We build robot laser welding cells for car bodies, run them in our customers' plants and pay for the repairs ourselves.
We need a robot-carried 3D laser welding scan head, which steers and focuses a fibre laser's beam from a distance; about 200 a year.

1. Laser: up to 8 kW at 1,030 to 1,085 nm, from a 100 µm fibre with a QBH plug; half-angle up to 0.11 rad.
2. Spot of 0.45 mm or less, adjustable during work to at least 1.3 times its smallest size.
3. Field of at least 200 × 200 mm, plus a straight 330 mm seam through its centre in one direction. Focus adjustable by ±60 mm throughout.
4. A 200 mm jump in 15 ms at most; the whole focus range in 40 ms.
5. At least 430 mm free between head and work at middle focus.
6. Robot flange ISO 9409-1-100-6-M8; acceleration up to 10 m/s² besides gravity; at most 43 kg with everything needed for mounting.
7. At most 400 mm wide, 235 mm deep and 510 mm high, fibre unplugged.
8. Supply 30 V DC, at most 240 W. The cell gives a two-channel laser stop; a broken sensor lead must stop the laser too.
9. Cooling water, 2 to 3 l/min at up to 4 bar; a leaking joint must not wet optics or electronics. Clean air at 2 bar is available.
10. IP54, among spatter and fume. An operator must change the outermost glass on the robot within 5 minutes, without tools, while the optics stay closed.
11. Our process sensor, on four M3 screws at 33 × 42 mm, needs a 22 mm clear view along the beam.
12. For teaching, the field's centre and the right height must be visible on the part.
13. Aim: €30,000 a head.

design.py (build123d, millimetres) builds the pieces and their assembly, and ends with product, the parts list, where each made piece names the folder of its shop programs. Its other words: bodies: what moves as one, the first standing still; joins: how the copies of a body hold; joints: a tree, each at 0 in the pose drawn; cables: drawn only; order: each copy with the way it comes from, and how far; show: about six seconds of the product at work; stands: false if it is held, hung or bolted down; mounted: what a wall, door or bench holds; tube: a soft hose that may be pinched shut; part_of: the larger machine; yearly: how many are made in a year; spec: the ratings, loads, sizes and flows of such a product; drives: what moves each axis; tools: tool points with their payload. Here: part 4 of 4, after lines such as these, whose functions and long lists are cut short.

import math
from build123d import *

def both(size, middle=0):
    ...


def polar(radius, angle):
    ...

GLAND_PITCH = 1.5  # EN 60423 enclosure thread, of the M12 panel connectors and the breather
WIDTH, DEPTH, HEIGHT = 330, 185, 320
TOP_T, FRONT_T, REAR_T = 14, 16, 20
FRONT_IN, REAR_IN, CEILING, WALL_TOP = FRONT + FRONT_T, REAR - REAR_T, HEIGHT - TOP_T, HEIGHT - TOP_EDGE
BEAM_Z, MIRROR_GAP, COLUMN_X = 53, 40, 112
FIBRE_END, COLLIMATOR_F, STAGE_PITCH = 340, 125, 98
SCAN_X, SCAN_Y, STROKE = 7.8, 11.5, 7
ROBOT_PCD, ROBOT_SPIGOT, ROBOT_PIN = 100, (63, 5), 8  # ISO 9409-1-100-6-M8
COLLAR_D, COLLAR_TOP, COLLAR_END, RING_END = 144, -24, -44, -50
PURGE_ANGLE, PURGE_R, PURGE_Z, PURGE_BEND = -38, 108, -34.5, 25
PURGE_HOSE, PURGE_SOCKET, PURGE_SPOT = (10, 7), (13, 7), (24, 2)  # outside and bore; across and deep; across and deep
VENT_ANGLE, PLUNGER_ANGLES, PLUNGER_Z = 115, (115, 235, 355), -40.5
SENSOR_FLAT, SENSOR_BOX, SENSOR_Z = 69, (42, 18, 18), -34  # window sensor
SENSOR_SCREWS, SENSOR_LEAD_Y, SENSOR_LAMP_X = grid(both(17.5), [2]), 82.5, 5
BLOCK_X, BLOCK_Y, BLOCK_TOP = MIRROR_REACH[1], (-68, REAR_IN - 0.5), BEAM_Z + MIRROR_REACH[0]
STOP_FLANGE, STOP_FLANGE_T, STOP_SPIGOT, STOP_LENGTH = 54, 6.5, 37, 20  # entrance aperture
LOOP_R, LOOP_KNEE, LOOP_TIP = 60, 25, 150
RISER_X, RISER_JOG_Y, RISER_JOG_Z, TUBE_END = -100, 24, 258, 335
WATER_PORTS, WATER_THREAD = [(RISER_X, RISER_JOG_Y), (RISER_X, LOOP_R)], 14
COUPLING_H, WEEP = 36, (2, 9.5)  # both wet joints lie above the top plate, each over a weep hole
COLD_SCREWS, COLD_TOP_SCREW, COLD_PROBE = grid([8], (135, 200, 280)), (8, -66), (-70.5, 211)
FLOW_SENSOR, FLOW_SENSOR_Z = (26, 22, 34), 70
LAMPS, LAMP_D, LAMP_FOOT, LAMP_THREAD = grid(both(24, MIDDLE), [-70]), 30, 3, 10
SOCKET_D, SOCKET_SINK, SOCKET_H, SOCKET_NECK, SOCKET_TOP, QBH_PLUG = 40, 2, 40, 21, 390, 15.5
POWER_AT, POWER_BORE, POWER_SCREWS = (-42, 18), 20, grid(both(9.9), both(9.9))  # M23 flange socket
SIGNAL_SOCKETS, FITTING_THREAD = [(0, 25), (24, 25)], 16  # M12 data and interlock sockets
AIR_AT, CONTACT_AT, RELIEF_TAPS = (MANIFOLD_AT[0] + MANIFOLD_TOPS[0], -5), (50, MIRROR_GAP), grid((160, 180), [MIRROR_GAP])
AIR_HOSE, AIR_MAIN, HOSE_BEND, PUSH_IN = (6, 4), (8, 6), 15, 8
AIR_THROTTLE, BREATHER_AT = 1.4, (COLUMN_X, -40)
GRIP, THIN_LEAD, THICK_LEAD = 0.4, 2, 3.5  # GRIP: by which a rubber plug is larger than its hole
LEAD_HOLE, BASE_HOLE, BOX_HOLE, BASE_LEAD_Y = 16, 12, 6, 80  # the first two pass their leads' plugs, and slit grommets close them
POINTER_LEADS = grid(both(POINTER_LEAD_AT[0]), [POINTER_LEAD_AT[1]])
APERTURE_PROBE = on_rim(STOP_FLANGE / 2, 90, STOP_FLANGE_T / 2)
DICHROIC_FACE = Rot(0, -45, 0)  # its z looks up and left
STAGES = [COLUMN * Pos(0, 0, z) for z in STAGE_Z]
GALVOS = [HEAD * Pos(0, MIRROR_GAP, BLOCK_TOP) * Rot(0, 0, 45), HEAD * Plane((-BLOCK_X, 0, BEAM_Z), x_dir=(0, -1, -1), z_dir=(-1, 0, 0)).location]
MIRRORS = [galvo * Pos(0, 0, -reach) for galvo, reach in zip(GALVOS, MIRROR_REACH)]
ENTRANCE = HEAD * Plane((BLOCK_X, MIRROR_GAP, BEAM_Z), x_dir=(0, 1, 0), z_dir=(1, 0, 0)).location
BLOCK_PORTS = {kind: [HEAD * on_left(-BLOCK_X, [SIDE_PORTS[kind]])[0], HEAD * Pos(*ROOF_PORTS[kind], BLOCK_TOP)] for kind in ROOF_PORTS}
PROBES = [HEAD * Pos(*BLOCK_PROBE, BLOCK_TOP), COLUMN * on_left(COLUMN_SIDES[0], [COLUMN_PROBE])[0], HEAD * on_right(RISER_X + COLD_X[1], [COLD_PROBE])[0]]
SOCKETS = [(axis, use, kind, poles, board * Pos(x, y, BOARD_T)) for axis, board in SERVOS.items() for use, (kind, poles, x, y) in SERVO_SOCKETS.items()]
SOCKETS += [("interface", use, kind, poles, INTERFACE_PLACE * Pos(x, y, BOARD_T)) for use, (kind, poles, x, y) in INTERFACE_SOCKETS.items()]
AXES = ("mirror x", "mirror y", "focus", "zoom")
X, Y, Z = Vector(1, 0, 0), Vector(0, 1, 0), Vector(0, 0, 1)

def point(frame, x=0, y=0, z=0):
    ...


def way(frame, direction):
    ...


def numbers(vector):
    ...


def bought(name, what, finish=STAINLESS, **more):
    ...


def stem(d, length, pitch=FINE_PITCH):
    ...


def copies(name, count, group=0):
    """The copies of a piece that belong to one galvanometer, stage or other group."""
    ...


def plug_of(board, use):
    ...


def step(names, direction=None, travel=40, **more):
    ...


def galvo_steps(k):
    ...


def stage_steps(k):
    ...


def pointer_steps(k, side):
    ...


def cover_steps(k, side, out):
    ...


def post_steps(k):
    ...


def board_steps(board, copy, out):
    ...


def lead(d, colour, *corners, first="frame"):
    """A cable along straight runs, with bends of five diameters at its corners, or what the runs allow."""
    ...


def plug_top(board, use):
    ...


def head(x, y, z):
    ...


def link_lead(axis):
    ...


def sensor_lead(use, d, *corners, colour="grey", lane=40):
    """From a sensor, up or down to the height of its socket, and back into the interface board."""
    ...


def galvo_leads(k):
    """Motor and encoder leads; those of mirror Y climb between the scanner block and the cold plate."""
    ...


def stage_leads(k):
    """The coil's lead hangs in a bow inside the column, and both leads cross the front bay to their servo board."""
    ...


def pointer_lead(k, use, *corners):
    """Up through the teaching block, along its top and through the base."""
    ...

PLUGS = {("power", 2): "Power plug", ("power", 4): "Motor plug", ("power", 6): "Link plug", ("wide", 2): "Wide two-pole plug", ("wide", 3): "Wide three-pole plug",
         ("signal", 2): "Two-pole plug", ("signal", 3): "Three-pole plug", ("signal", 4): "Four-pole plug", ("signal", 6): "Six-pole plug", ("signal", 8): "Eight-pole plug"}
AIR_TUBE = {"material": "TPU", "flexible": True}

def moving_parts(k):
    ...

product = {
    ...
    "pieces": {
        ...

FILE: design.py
        **bought("Air inlet", "push-in bulkhead union 8 with fixed 1.4 mm throttle, M16x1", "nickel", grams=25, threads=stem(FITTING_THREAD, TOP_T)),
        **bought("Breather", "splash-proof sintered stainless breather, M16x1.5", grams=20, threads=stem(FITTING_THREAD, TOP_T, GLAND_PITCH)),
        **bought("Purge bulkhead", "push-in bulkhead reducer 10 to 6, M16x1", "nickel", grams=28, threads=stem(FITTING_THREAD, 22)),
        **bought("Purge cartridge", "ribbed rubber push-in sleeve 13 x 10", "black rubber", material="rubber NBR"),
        **bought("Air manifold", "push-in air manifold, 8 in, three of 6 out", "black plastic", grams=45),
        **bought("Purge hose", "polyurethane hose 10 x 7", "#9a9a96 plastic", **AIR_TUBE, tube=PURGE_HOSE[0]),
        **bought("Inlet hose", "polyurethane hose 8 x 6", "blue plastic", **AIR_TUBE, tube=AIR_MAIN[0]),
        **{name: {"bought": "polyurethane hose 6 x 4", "finish": "blue plastic", **AIR_TUBE, "tube": AIR_HOSE[0]} for name in ("Mirror X hose", "Mirror Y hose", "Purge feed hose")},
        **bought("Thermal pad", "silicone thermal pad 16 x 22 x 1", "pink rubber", material="silicone"),
        **bought("Column pad", "soft silicone-free thermal gap pad 120 x 76 x 1", "grey rubber", material="rubber"),
        **bought("Power plug", "Micro-Fit 3.0 keyed header and plug, 2 poles, 8.5 A", "black plastic", grams=1.5),
        **bought("Motor plug", "Micro-Fit 3.0 keyed header and plug, 4 poles, 8.5 A", "black plastic", grams=2),
        **bought("Link plug", "Micro-Fit 3.0 keyed header and plug, 6 poles, 8.5 A", "black plastic", grams=3),
        **{PLUGS["signal", n]: {"bought": f"JST PH keyed header and plug, {n} poles", "finish": "white plastic", "grams": 0.2 * n} for n in (2, 3, 4, 6, 8)},
        **{PLUGS["wide", n]: {"bought": f"JST XH keyed header and plug, {n} poles", "finish": "white plastic", "grams": 0.3 * n} for n in (2, 3)},
        **bought("Signal lamp", "sealed LED dome lamp 30, M10x1, 30 V 0.5 W", "white plastic", grams=18, threads=stem(LAMP_THREAD, TOP_T)),
        **bought("Power socket", "M23 flange connector, 6 poles, 30 V 20 A, IP67", "nickel", grams=55),
        **bought("Data socket", "M12 panel connector, 8 poles, M16x1.5, IP67", "nickel", grams=22, threads=stem(FITTING_THREAD, TOP_T, GLAND_PITCH)),
        **bought("Interlock socket", "M12 panel connector, 8 poles, coded, M16x1.5, IP67", "nickel", grams=22, threads=stem(FITTING_THREAD, TOP_T, GLAND_PITCH)),
    },
    "bodies": {"frame": ["Base plate-1"], **moving_parts(0), **moving_parts(1)},
    "joins": [
        ["Label plate-1", "Front cover-1", "glue"], ["Cooling tube-1", "Base plate-1", "glue"],
        ["Fibre stop-1", "Collimator housing-1", "press"], ["Beam dump-1", "Collimator housing-1", "press"], ["Window thermistor-1", "Sensor board-1", "solder"],
        ["Port window-1", "Collimator housing-1", "glue"], ["Column gasket-1", "Collimator housing-1", "glue"], ["Column pad-1", "Base plate-1", "glue"],
        ["Side gasket-1", "Right cover-1", "glue"], ["Side gasket-2", "Left cover-1", "glue"],
        *[[spacer, f"Side gasket-{k + 1}", "press"] for k in (0, 1) for spacer in copies("Cover spacer", 5, k)],
        *[[cord, plate, "glue"] for k, plate in enumerate(("Base plate-1", "Top plate-1")) for cord in copies("Sealing cord", 2, k)],
        ["Purge cartridge-1", "Purge collar-1", "press"], ["Sensor grommet-1", "Sensor box-1", "press"],
        ["Flow sensor-1", "Cooling tube-1", "clamp"],  # by the clip that it is sold with
        ["Dust cap-1", "Fibre socket-1", "press"],  # the socket's bayonet locks it
        *[[coupling, "Cooling tube-1", "press"] for coupling in copies("Water coupling", 2)],  # only the coupling's O-ring grips the tube
        *[[pin, "Base plate-1", "press"] for pin in copies("Frame dowel", 2) + copies("Frame diamond pin", 2)],
        *[[pin, "Rear wall-1", "press"] for pin in copies("Frame dowel", 2, 1) + copies("Frame diamond pin", 2, 1) + ["Adapter dowel-1", "Adapter diamond pin-1"]],
        *[[pin, f"{seat}-{k + 1}", "press"] for k in (0, 1) for pin, seat in zip(copies("Stage dowel", 4, k), ["Stage bracket"] + ["Lens carriage"] * 3)],
        *[[pin, "Collimator housing-1", "press"] for pin in copies("Column dowel", 5) + copies("Column diamond pin", 5)],
        ["Lens cell-3", "Lens post-1", "glue"], ["Lens cell-4", "Lens post-2", "glue"],
        *[[buffer, f"Stage bracket-{k + 1}", "press"] for k in (0, 1) for buffer in copies("Stage buffer", 2, k)],
        *[[pad, "Dichroic mount-1", "glue"] for pad in copies("Dichroic pad", 3)],
        *[[pad, "Cold plate-1", "glue"] for pad in copies("Thermal pad", 4)],
        *[[grommet, wall, "press"] for grommet, wall in zip(copies("Grommet", 5), ["Collimator lid-1"] * 4 + ["Top plate-1"])],
        *[[grommet, "Base plate-1", "press"] for grommet in copies("Small grommet", 2) + ["Base grommet-1"]],
        *[[f"{a}-{n}", f"{b}-{n}", how] for n in (1, 2) for a, b, how in (
            ("Galvo stator", "Galvo housing", "glue"), ("Galvo rotor", "Galvo shaft", "glue"), ("Encoder disc", "Galvo shaft", "glue"), ("Stop pin", "Galvo shaft", "press"),
            ("Lens cell", "Lens carriage", "glue"), ("Glass scale", "Lens carriage", "glue"), ("Pointer hood", "Hood plate", "glue"), ("Pointer glass", "Pointer hood", "glue"))],
        *[[ring, f"Galvo shaft-{k + 1}", "press"] for k in (0, 1) for ring in copies("Bearing inner ring", 2, k)],
        *[[ring, f"{seat}-{k + 1}", "glue"] for k in (0, 1) for ring, seat in zip(copies("Bearing outer ring", 2, k), ("Galvo housing", "End shield"))],
        *[[bumper, f"Galvo housing-{k + 1}", "press"] for k in (0, 1) for bumper in copies("Stop bumper", 2, k)],
        ["Mirror X-1", "Mirror holder-1", "glue"], ["Mirror Y-1", "Mirror holder-2", "glue"],
        # The hoses stick on the nozzles' barbs and in the rubber sleeve; at their other ends the fittings' collets hold them
        *[[hose, end, "press"] for hose, ends in {
            "Inlet hose-1": ("Air inlet-1", "Air manifold-1"), "Mirror X hose-1": ("Air manifold-1", "Air nozzle-1"), "Mirror Y hose-1": ("Air manifold-1", "Air nozzle-2"),
            "Purge feed hose-1": ("Air manifold-1", "Purge bulkhead-1"), "Purge hose-1": ("Purge bulkhead-1", "Purge cartridge-1")}.items() for end in ends],
        *[[plug_of(board, use), "Interface board-1" if board == "interface" else f"Servo board-{AXES.index(board) + 1}", "solder"] for board, use, *_ in SOCKETS],
    ],
    "joints": [
        *[{"name": AXES[k], "type": "hinge", "on": "frame", "moves": AXES[k], "at": numbers(point(MIRRORS[k])), "axis": numbers(way(GALVOS[k], Z)), "range": list(both(scan))}
          for k, scan in enumerate((SCAN_X, SCAN_Y))],
        *[{"name": AXES[2 + k], "type": "slide", "on": "frame", "moves": AXES[2 + k], "at": numbers(point(STAGES[k])), "axis": [0, 0, 1], "range": list(both(STROKE))} for k in (0, 1)],
    ],
    # Voice coils: 8 N/A at 2.5 and 7.5 A, under carriages that weigh 1.8 N.
    "drives": [
        *[{"joint": AXES[k], "by": [f"Galvo stator-{k + 1}", f"Galvo rotor-{k + 1}"], "rated": 0.06, "peak": 0.24, "speed": 1430, "brake": False} for k in (0, 1)],
        *[{"joint": AXES[2 + k], "by": [f"Coil magnet-{k + 1}", f"Voice coil-{k + 1}"], "rated": 20, "peak": 60, "speed": 500, "brake": False} for k in (0, 1)],
    ],
    # The tool is the laser's spot, which weighs nothing; the point named is where the beam leaves mirror Y
    "tools": [{"on": "Mirror Y-1", "at": numbers(point(MIRRORS[1])), "payload_kg": 0}],
    # Rails: 30 V, 8 A from the cabinet through the power socket to the interface board, which fuses it and feeds each servo board by its link cable.
    #   5 V, 1 A and 3.3 V, 0.2 A are made on the interface board for sensors and pointers; each servo board makes its own 12 V, 5 V and 3.3 V.
    # Motors: each galvanometer and voice coil hangs on the bridge of its own servo board by a red four-core lead; none has a brake. The bridge limits
    #   the current to 7.5 A, or 9.8 A for a galvanometer's steps of milliseconds, and the winding's PTC switches it off.
    # Encoders: each is absolute, so no axis is homed, and reaches the encoder socket of the same board by a grey lead.
    # Sensors: thermopiles, reference sensors for drift, temperature probes, flow sensor, window board and fibre contacts each have a socket on the interface board.
    # Data: each pair that leaves a board, to the cabinet, along the link cables or to an encoder, has a TVS array at its socket.
    # Stop circuit: the cell's two stop contacts come in by the interlock socket, one on the plus side and one on the minus side, so that a short between them
    #   drops both. Each holds a relay with guided contacts, which releases the laser by a contact of its own and is read back. The fibre contacts lie in the first.
    #   Both relays also need all four axes ready, and eleven signals between two limits each, so that a broken lead trips too: both mirrors' heat and drift, block, aperture,
    #   column, coolant, flow, the window's scatter and heat. The bridges are enabled apart from the laser; the stop cuts them just after the relays.
    "cables": [
        *[link_lead(axis) for axis in AXES], *galvo_leads(0), *galvo_leads(1), *stage_leads(0), *stage_leads(1),
        *[lead(d, colour, head(*spot, CEILING), (*spot, plug_top("interface", use).Z), plug_top("interface", use))
          for use, d, colour, spot in (("supply", 6, "black", POWER_AT), ("data", 5, "violet", SIGNAL_SOCKETS[0]), ("interlock", 5, "yellow", SIGNAL_SOCKETS[1]))],
        *[sensor_lead(use, 2.5, head(*spot, CEILING), colour="white") for use, spot in zip(("power lamp", "interlock lamp"), LAMPS)],
        lead(THICK_LEAD, "yellow", head(COLUMN_X - SOCKET_D / 2, MIRROR_GAP, FIBRE_END), head(*CONTACT_AT, FIBRE_END), (*CONTACT_AT, plug_top("interface", "fibre").Z), plug_top("interface", "fibre")),
        *[sensor_lead(f"{kind} y", 3, point(BLOCK_PORTS[kind][1], 0, 0, 10)) for kind in ("thermopile", "reference")],
        sensor_lead("thermopile x", 3, point(BLOCK_PORTS["thermopile"][0], 0, 0, 10), point(BLOCK_PORTS["thermopile"][0], 0, 0, 22), head(-83, 36, 96), head(-50, 16, 126), head(-32, 8, 170)),
        sensor_lead("reference x", 3, point(BLOCK_PORTS["reference"][0], 0, 0, 10), point(BLOCK_PORTS["reference"][0], 0, 0, 28), head(-89, 38, 92), head(-52, 28, 126), head(-50, -2, 180)),
        sensor_lead("aperture", 2, point(ENTRANCE * APERTURE_PROBE[0], 0, 0, 6), head(BLOCK_X + STOP_FLANGE_T / 2, MIRROR_GAP, 120), head(45, 20, 160)),
        sensor_lead("block", 2, point(PROBES[0], 0, 0, 8)), sensor_lead("column", 2, point(PROBES[1], 0, 0, 8), point(PROBES[1], 0, 0, 16)),
        lead(2, "grey", point(PROBES[2], 0, 0, 8), (plug_top("interface", "coolant").X, COLD_PROBE[0], plug_top("interface", "coolant").Z), plug_top("interface", "coolant")),
        sensor_lead("flow", 3, head(RISER_X + 5 + FLOW_SENSOR[0] / 2, -LOOP_R, FLOW_SENSOR_Z), head(-69, -LOOP_R, FLOW_SENSOR_Z), head(-69, -LOOP_R, 104), head(-24, -62, 140)),
        pointer_lead(0, "right pointer", head(*POINTER_LEADS[1], 70), head(58, -22, 150)),
        pointer_lead(1, "left pointer", head(*POINTER_LEADS[0], 84), head(-40, -32, 130), head(4, -24, 168)),
        lead(THICK_LEAD, "grey", head(0, SENSOR_LEAD_Y, SENSOR_Z - 4), head(0, SENSOR_LEAD_Y, -20), head(0, BASE_LEAD_Y, -5), head(0, BASE_LEAD_Y, 183), head(0, 42, 183),
             (0, 42, plug_top("interface", "window").Z), plug_top("interface", "window")),
    ],
    "order": [
        step("Base plate-1"), step(copies("Frame dowel", 2) + copies("Frame diamond pin", 2), Z, 15), step("Cooling tube-1", Z, 15), step([*copies("Sealing cord", 2), "Column pad-1"], Z, 10),
        step("Purge bulkhead-1", -Z, 30), step(["Base grommet-1", *copies("Small grommet", 2)], -Z, 10),
        {"group": "scanner", "steps": [
            step("Scanner block-1"), galvo_steps(0), step("@galvo 1", Z, 80), step(copies("Galvo screw", 4), Z, 85), galvo_steps(1), step("@galvo 2", -X, 100), step(copies("Galvo screw", 4, 1), -X, 85),
            {"group": "entrance", "steps": [step("Aperture-1"), step("Aperture probe-1", Z, 10)]}, step("@entrance", X, 25), step(copies("Aperture screw", 4), X, 15),
            step(["Air nozzle-1", "Mirror thermopile-1", "Reference sensor-1"], -X, 110), step(["Air nozzle-2", "Mirror thermopile-2", "Reference sensor-2", "Temperature probe-1"], Z, 110),
            step("Air manifold-1", Z, 80), step(copies("Manifold screw", 2), Z, 90)]},
        step("@scanner", path=[[0, 0, 14], [60, 0, 0], [0, 0, 330]]), step(copies("Base screw seal", 7)[3:], -Z, 15), step(copies("Block screw", 4), -Z, 30),
        {"group": "column", "steps": [
            step("Collimator housing-1"), step(copies("Column dowel", 5), Y, 15), step(copies("Column diamond pin", 5), -Y, 85),
            step("Fibre stop-1", Z, 25), step("Port window-1", X, 10), step("Temperature probe-2", -X, 15),
            {"group": "dichroic", "steps": [step("Dichroic mount-1"), *[step(names, way(DICHROIC_FACE, Z), 15) for names in (copies("Dichroic pad", 3), "Dichroic mirror-1", copies("Dichroic clip", 2), copies("Clip screw", 4))]]},
            step("@dichroic", -Y, 80), step(copies("Prism screw", 2), -Y, 90), step("Beam dump-1", -Z, 30),
            post_steps(0), post_steps(1), step(["@post 1", "@post 2"], -Y, 80), step(copies("Post screw", 4), -Y, 90),
            stage_steps(0), step("@stage 1", -Y, 80), stage_steps(1), step("@stage 2", -Y, 80), step(copies("Bracket screw", 4), -Y, 90),
            step("Lid gasket-1", -Y, 10), step("Collimator lid-1", -Y, 10), step(copies("Lid screw", 8), -Y, 15), step(copies("Grommet", 4), -Y, 10), step("Column gasket-1", Z, 10)]},
        {"group": "wall", "steps": [
            step("Rear wall-1"), step(["Frame dowel-3", "Frame diamond pin-3"], Z, 15), step(["Frame dowel-4", "Frame diamond pin-4"], -Y, 15), step(["Adapter dowel-1", "Adapter diamond pin-1"], Y, 15),
            step("@column", -Y, 15), step(copies("Wall screw seal", 4), Y, 15), step(copies("Column screw", 4), Y, 40)]},
        step("@wall", Z, 330), step(copies("Base screw seal", 3), -Z, 15), step(copies("Rear wall screw", 3), -Z, 30),
        {"group": "servos", "steps": [
            step("Cold plate-1"), step(copies("Thermal pad", 4), X, 10), step("Temperature probe-3", X, 15),
            *[board_steps(axis, f"Servo board-{k + 1}", X) for k, axis in enumerate(AXES)], step([f"@{axis} board" for axis in AXES], X, 10), step(copies("Board screw", 16), X, 30)]},
        step("@servos", path=[[9, 0, 0], [0, 0, 230]]), step(copies("Wall screw seal", 7)[4:], Y, 15), step(copies("Cold plate screw", 3), Y, 40),
        step(copies("Tube clamp", 5), -X, 40), step(copies("Tube clamp screw", 10), -X, 45), step("Flow sensor-1", path=[[14, 0, 0], [0, -50, 0]]),
        board_steps("interface", "Interface board-1", -Y), step("@interface board", -Y, 170), step(copies("Board screw", 4, 4), -Y, 170),
        step(["Mirror X hose-1", "Mirror Y hose-1", "Purge feed hose-1"], in_place="threaded"),
        {"group": "top", "steps": [
            step("Top plate-1"), step(copies("Sealing cord", 2, 1), -Z, 15),
            step([*copies("Signal lamp", 2), *copies("Lifting plug", 2), "Power socket-1", "Data socket-1", "Interlock socket-1", "Air inlet-1", "Breather-1", "Grommet-5"], Z, 45),
            step(copies("Power socket screw", 4), Z, 35),
            {"group": "fibre", "steps": [step("Fibre flange-1"), step("Fibre seal-1", -Z, 12)]}, step("@fibre", Z, 45), step(copies("Fibre flange screw", 4), Z, 35),
            step("Fibre socket-1", Z, 25), step(copies("Fibre socket screw", 4), Z, 70), step("Dust cap-1", Z, 20)]},
        # The top plate lies loose on its dowels until the leads are plugged and the front cover is in; only then do its screws squeeze the cords.
        step("@top", Z, 40), step("Inlet hose-1", in_place="threaded"), step("Front cover-1", -Y, 25), step("Label plate-1", -Y, 10),
        step(copies("Small screw seal", 3), -Z, 15), step(copies("Front cover screw", 3), -Z, 80),
        step("Small screw seal-4", Z, 15), step([*copies("Top screw", 6), "Tie screw-1"], Z, 110), step(copies("Water coupling", 2), Z, 110),
        {"group": "objective", "steps": [
            step("Objective barrel-1"), *[step(f"{name}-1", -Z, 55) for name in ("First lens", "Upper spacer", "Second lens", "Middle spacer", "Third lens", "Lower spacer", "Fourth lens", "Objective ring")],
            step("Barrel seal-1", Z, 25)]},
        {"group": "holder", "steps": [step("Objective holder-1"), step("Window seal-5", Z, 30), step("@objective", Z, 30)]},
        step("@holder", -Z, 40), step(copies("Holder screw", 4), -Z, 70),
        {"group": "collar", "steps": [
            step("Purge collar-1"), step("Purge cartridge-1", (*polar(1, PURGE_ANGLE), 0), 15),
            {"group": "window board", "steps": [step("Sensor board-1"), step("Window thermistor-1", -Y, 10)]},
            {"group": "window sensor", "steps": [step("Sensor box-1"), step("@window board", -Y, 15), step(copies("Sensor board screw", 2), -Y, 35), step("Sensor grommet-1", Z, 10)]},
            step("@window sensor", Y, 20), step(copies("Sensor box screw", 2), Y, 25),
            step("Window seal-3", Z, 15), step("Exit window-2", Z, 15), step("Window rim ring-2", Z, 15), step("Window seal-4", Z, 15)]},
        step("@collar", -Z, 20), step(copies("Collar screw", 4), -Z, 35),
        {"group": "cartridge", "steps": [step("Window ring-1"), step("Window seal-1", Z, 10), step("Exit window-1", Z, 10), step("Window rim ring-1", Z, 10), step("Window seal-2", Z, 10), step("Window keeper-1", Z, 15), step(copies("Keeper screw", 3), -Z, 15)]},
        step("@cartridge", -Z, 20), *[step(f"Ball plunger-{k + 1}", (*polar(1, angle), 0), 15) for k, angle in enumerate(PLUNGER_ANGLES)], step(copies("Window knob", 4), -Z, 20),
        *pointer_steps(0, "Right"), *pointer_steps(1, "Left"), step("Purge hose-1", in_place="threaded"), *cover_steps(0, "Right", X), *cover_steps(1, "Left", -X),
        {"group": "port", "steps": [step("Port cap-1"), step("Port seal-1", -X, 10)]}, step("@port", X, 10), step(copies("Port screw", 4), X, 15),
        {"group": "drawer", "steps": [step("Window drawer-1"), step("Collimator window-1", Z, 25), step("Drawer ring-1", Z, 25), step("Drawer gasket-1", -Y, 80)]},
        step("@drawer", Y, 90), step(copies("Drawer knob", 2), Y, 25),
        # On site the plate is bolted to the robot first; a hoist holds the head by two eye bolts until all eight screws are in
        step("Adapter plate-1", Y, 25), step(copies("Adapter screw", 8), Y, 40),
    ],
    "show": [
        {"light": True, "move": {"mirror x": -6, "mirror y": -4, "focus": -STROKE}, "seconds": 0.8},
        *[{"move": {"mirror x": 2 * k - 6, "mirror y": -4 + 2.5 * (-1) ** k, "focus": STROKE * (k / 3 - 1)}, "seconds": 0.35} for k in range(1, 7)],
        {"move": {"mirror x": SCAN_X, "mirror y": 0, "zoom": STROKE}, "seconds": 0.6},
        *[{"move": {"mirror x": round(polar(SCAN_X, a)[0], 1), "mirror y": round(polar(SCAN_Y, a)[1], 1), "zoom": STROKE * (1 - a / 180)}, "seconds": 0.25, "steady": True} for a in range(45, 361, 45)],
        {"move": dict.fromkeys(AXES, 0), "seconds": 0.7},
    ],
    "spec": {
        "grams": 38500,
        "volts": 30, "watts": 240, "ip": 54,
        "mates": [["Adapter plate-1", f"PCD {ROBOT_PCD}"]],
        "flows": [
            {"of": "water", "bar": 4, "in": numbers(head(*WATER_PORTS[0], HEIGHT + COUPLING_H - 4)), "out": numbers(head(*WATER_PORTS[1], HEIGHT + COUPLING_H - 4)), "bore": 5},
            {"of": "air", "bar": 2, "in": numbers(head(*AIR_AT, HEIGHT + 12)), "out": numbers(head(*polar(COLLAR_D / 2 - 2, VENT_ANGLE), SENSOR_Z)), "bore": 1.2},
            {"of": "air", "bar": 2, "in": numbers(head(*AIR_AT, HEIGHT + 12)), "out": numbers(head(*BREATHER_AT, HEIGHT + 2)), "bore": 1.2}],
        "loads": [{"in": "Cooling tube-1", "bar": 4}],
    },
}
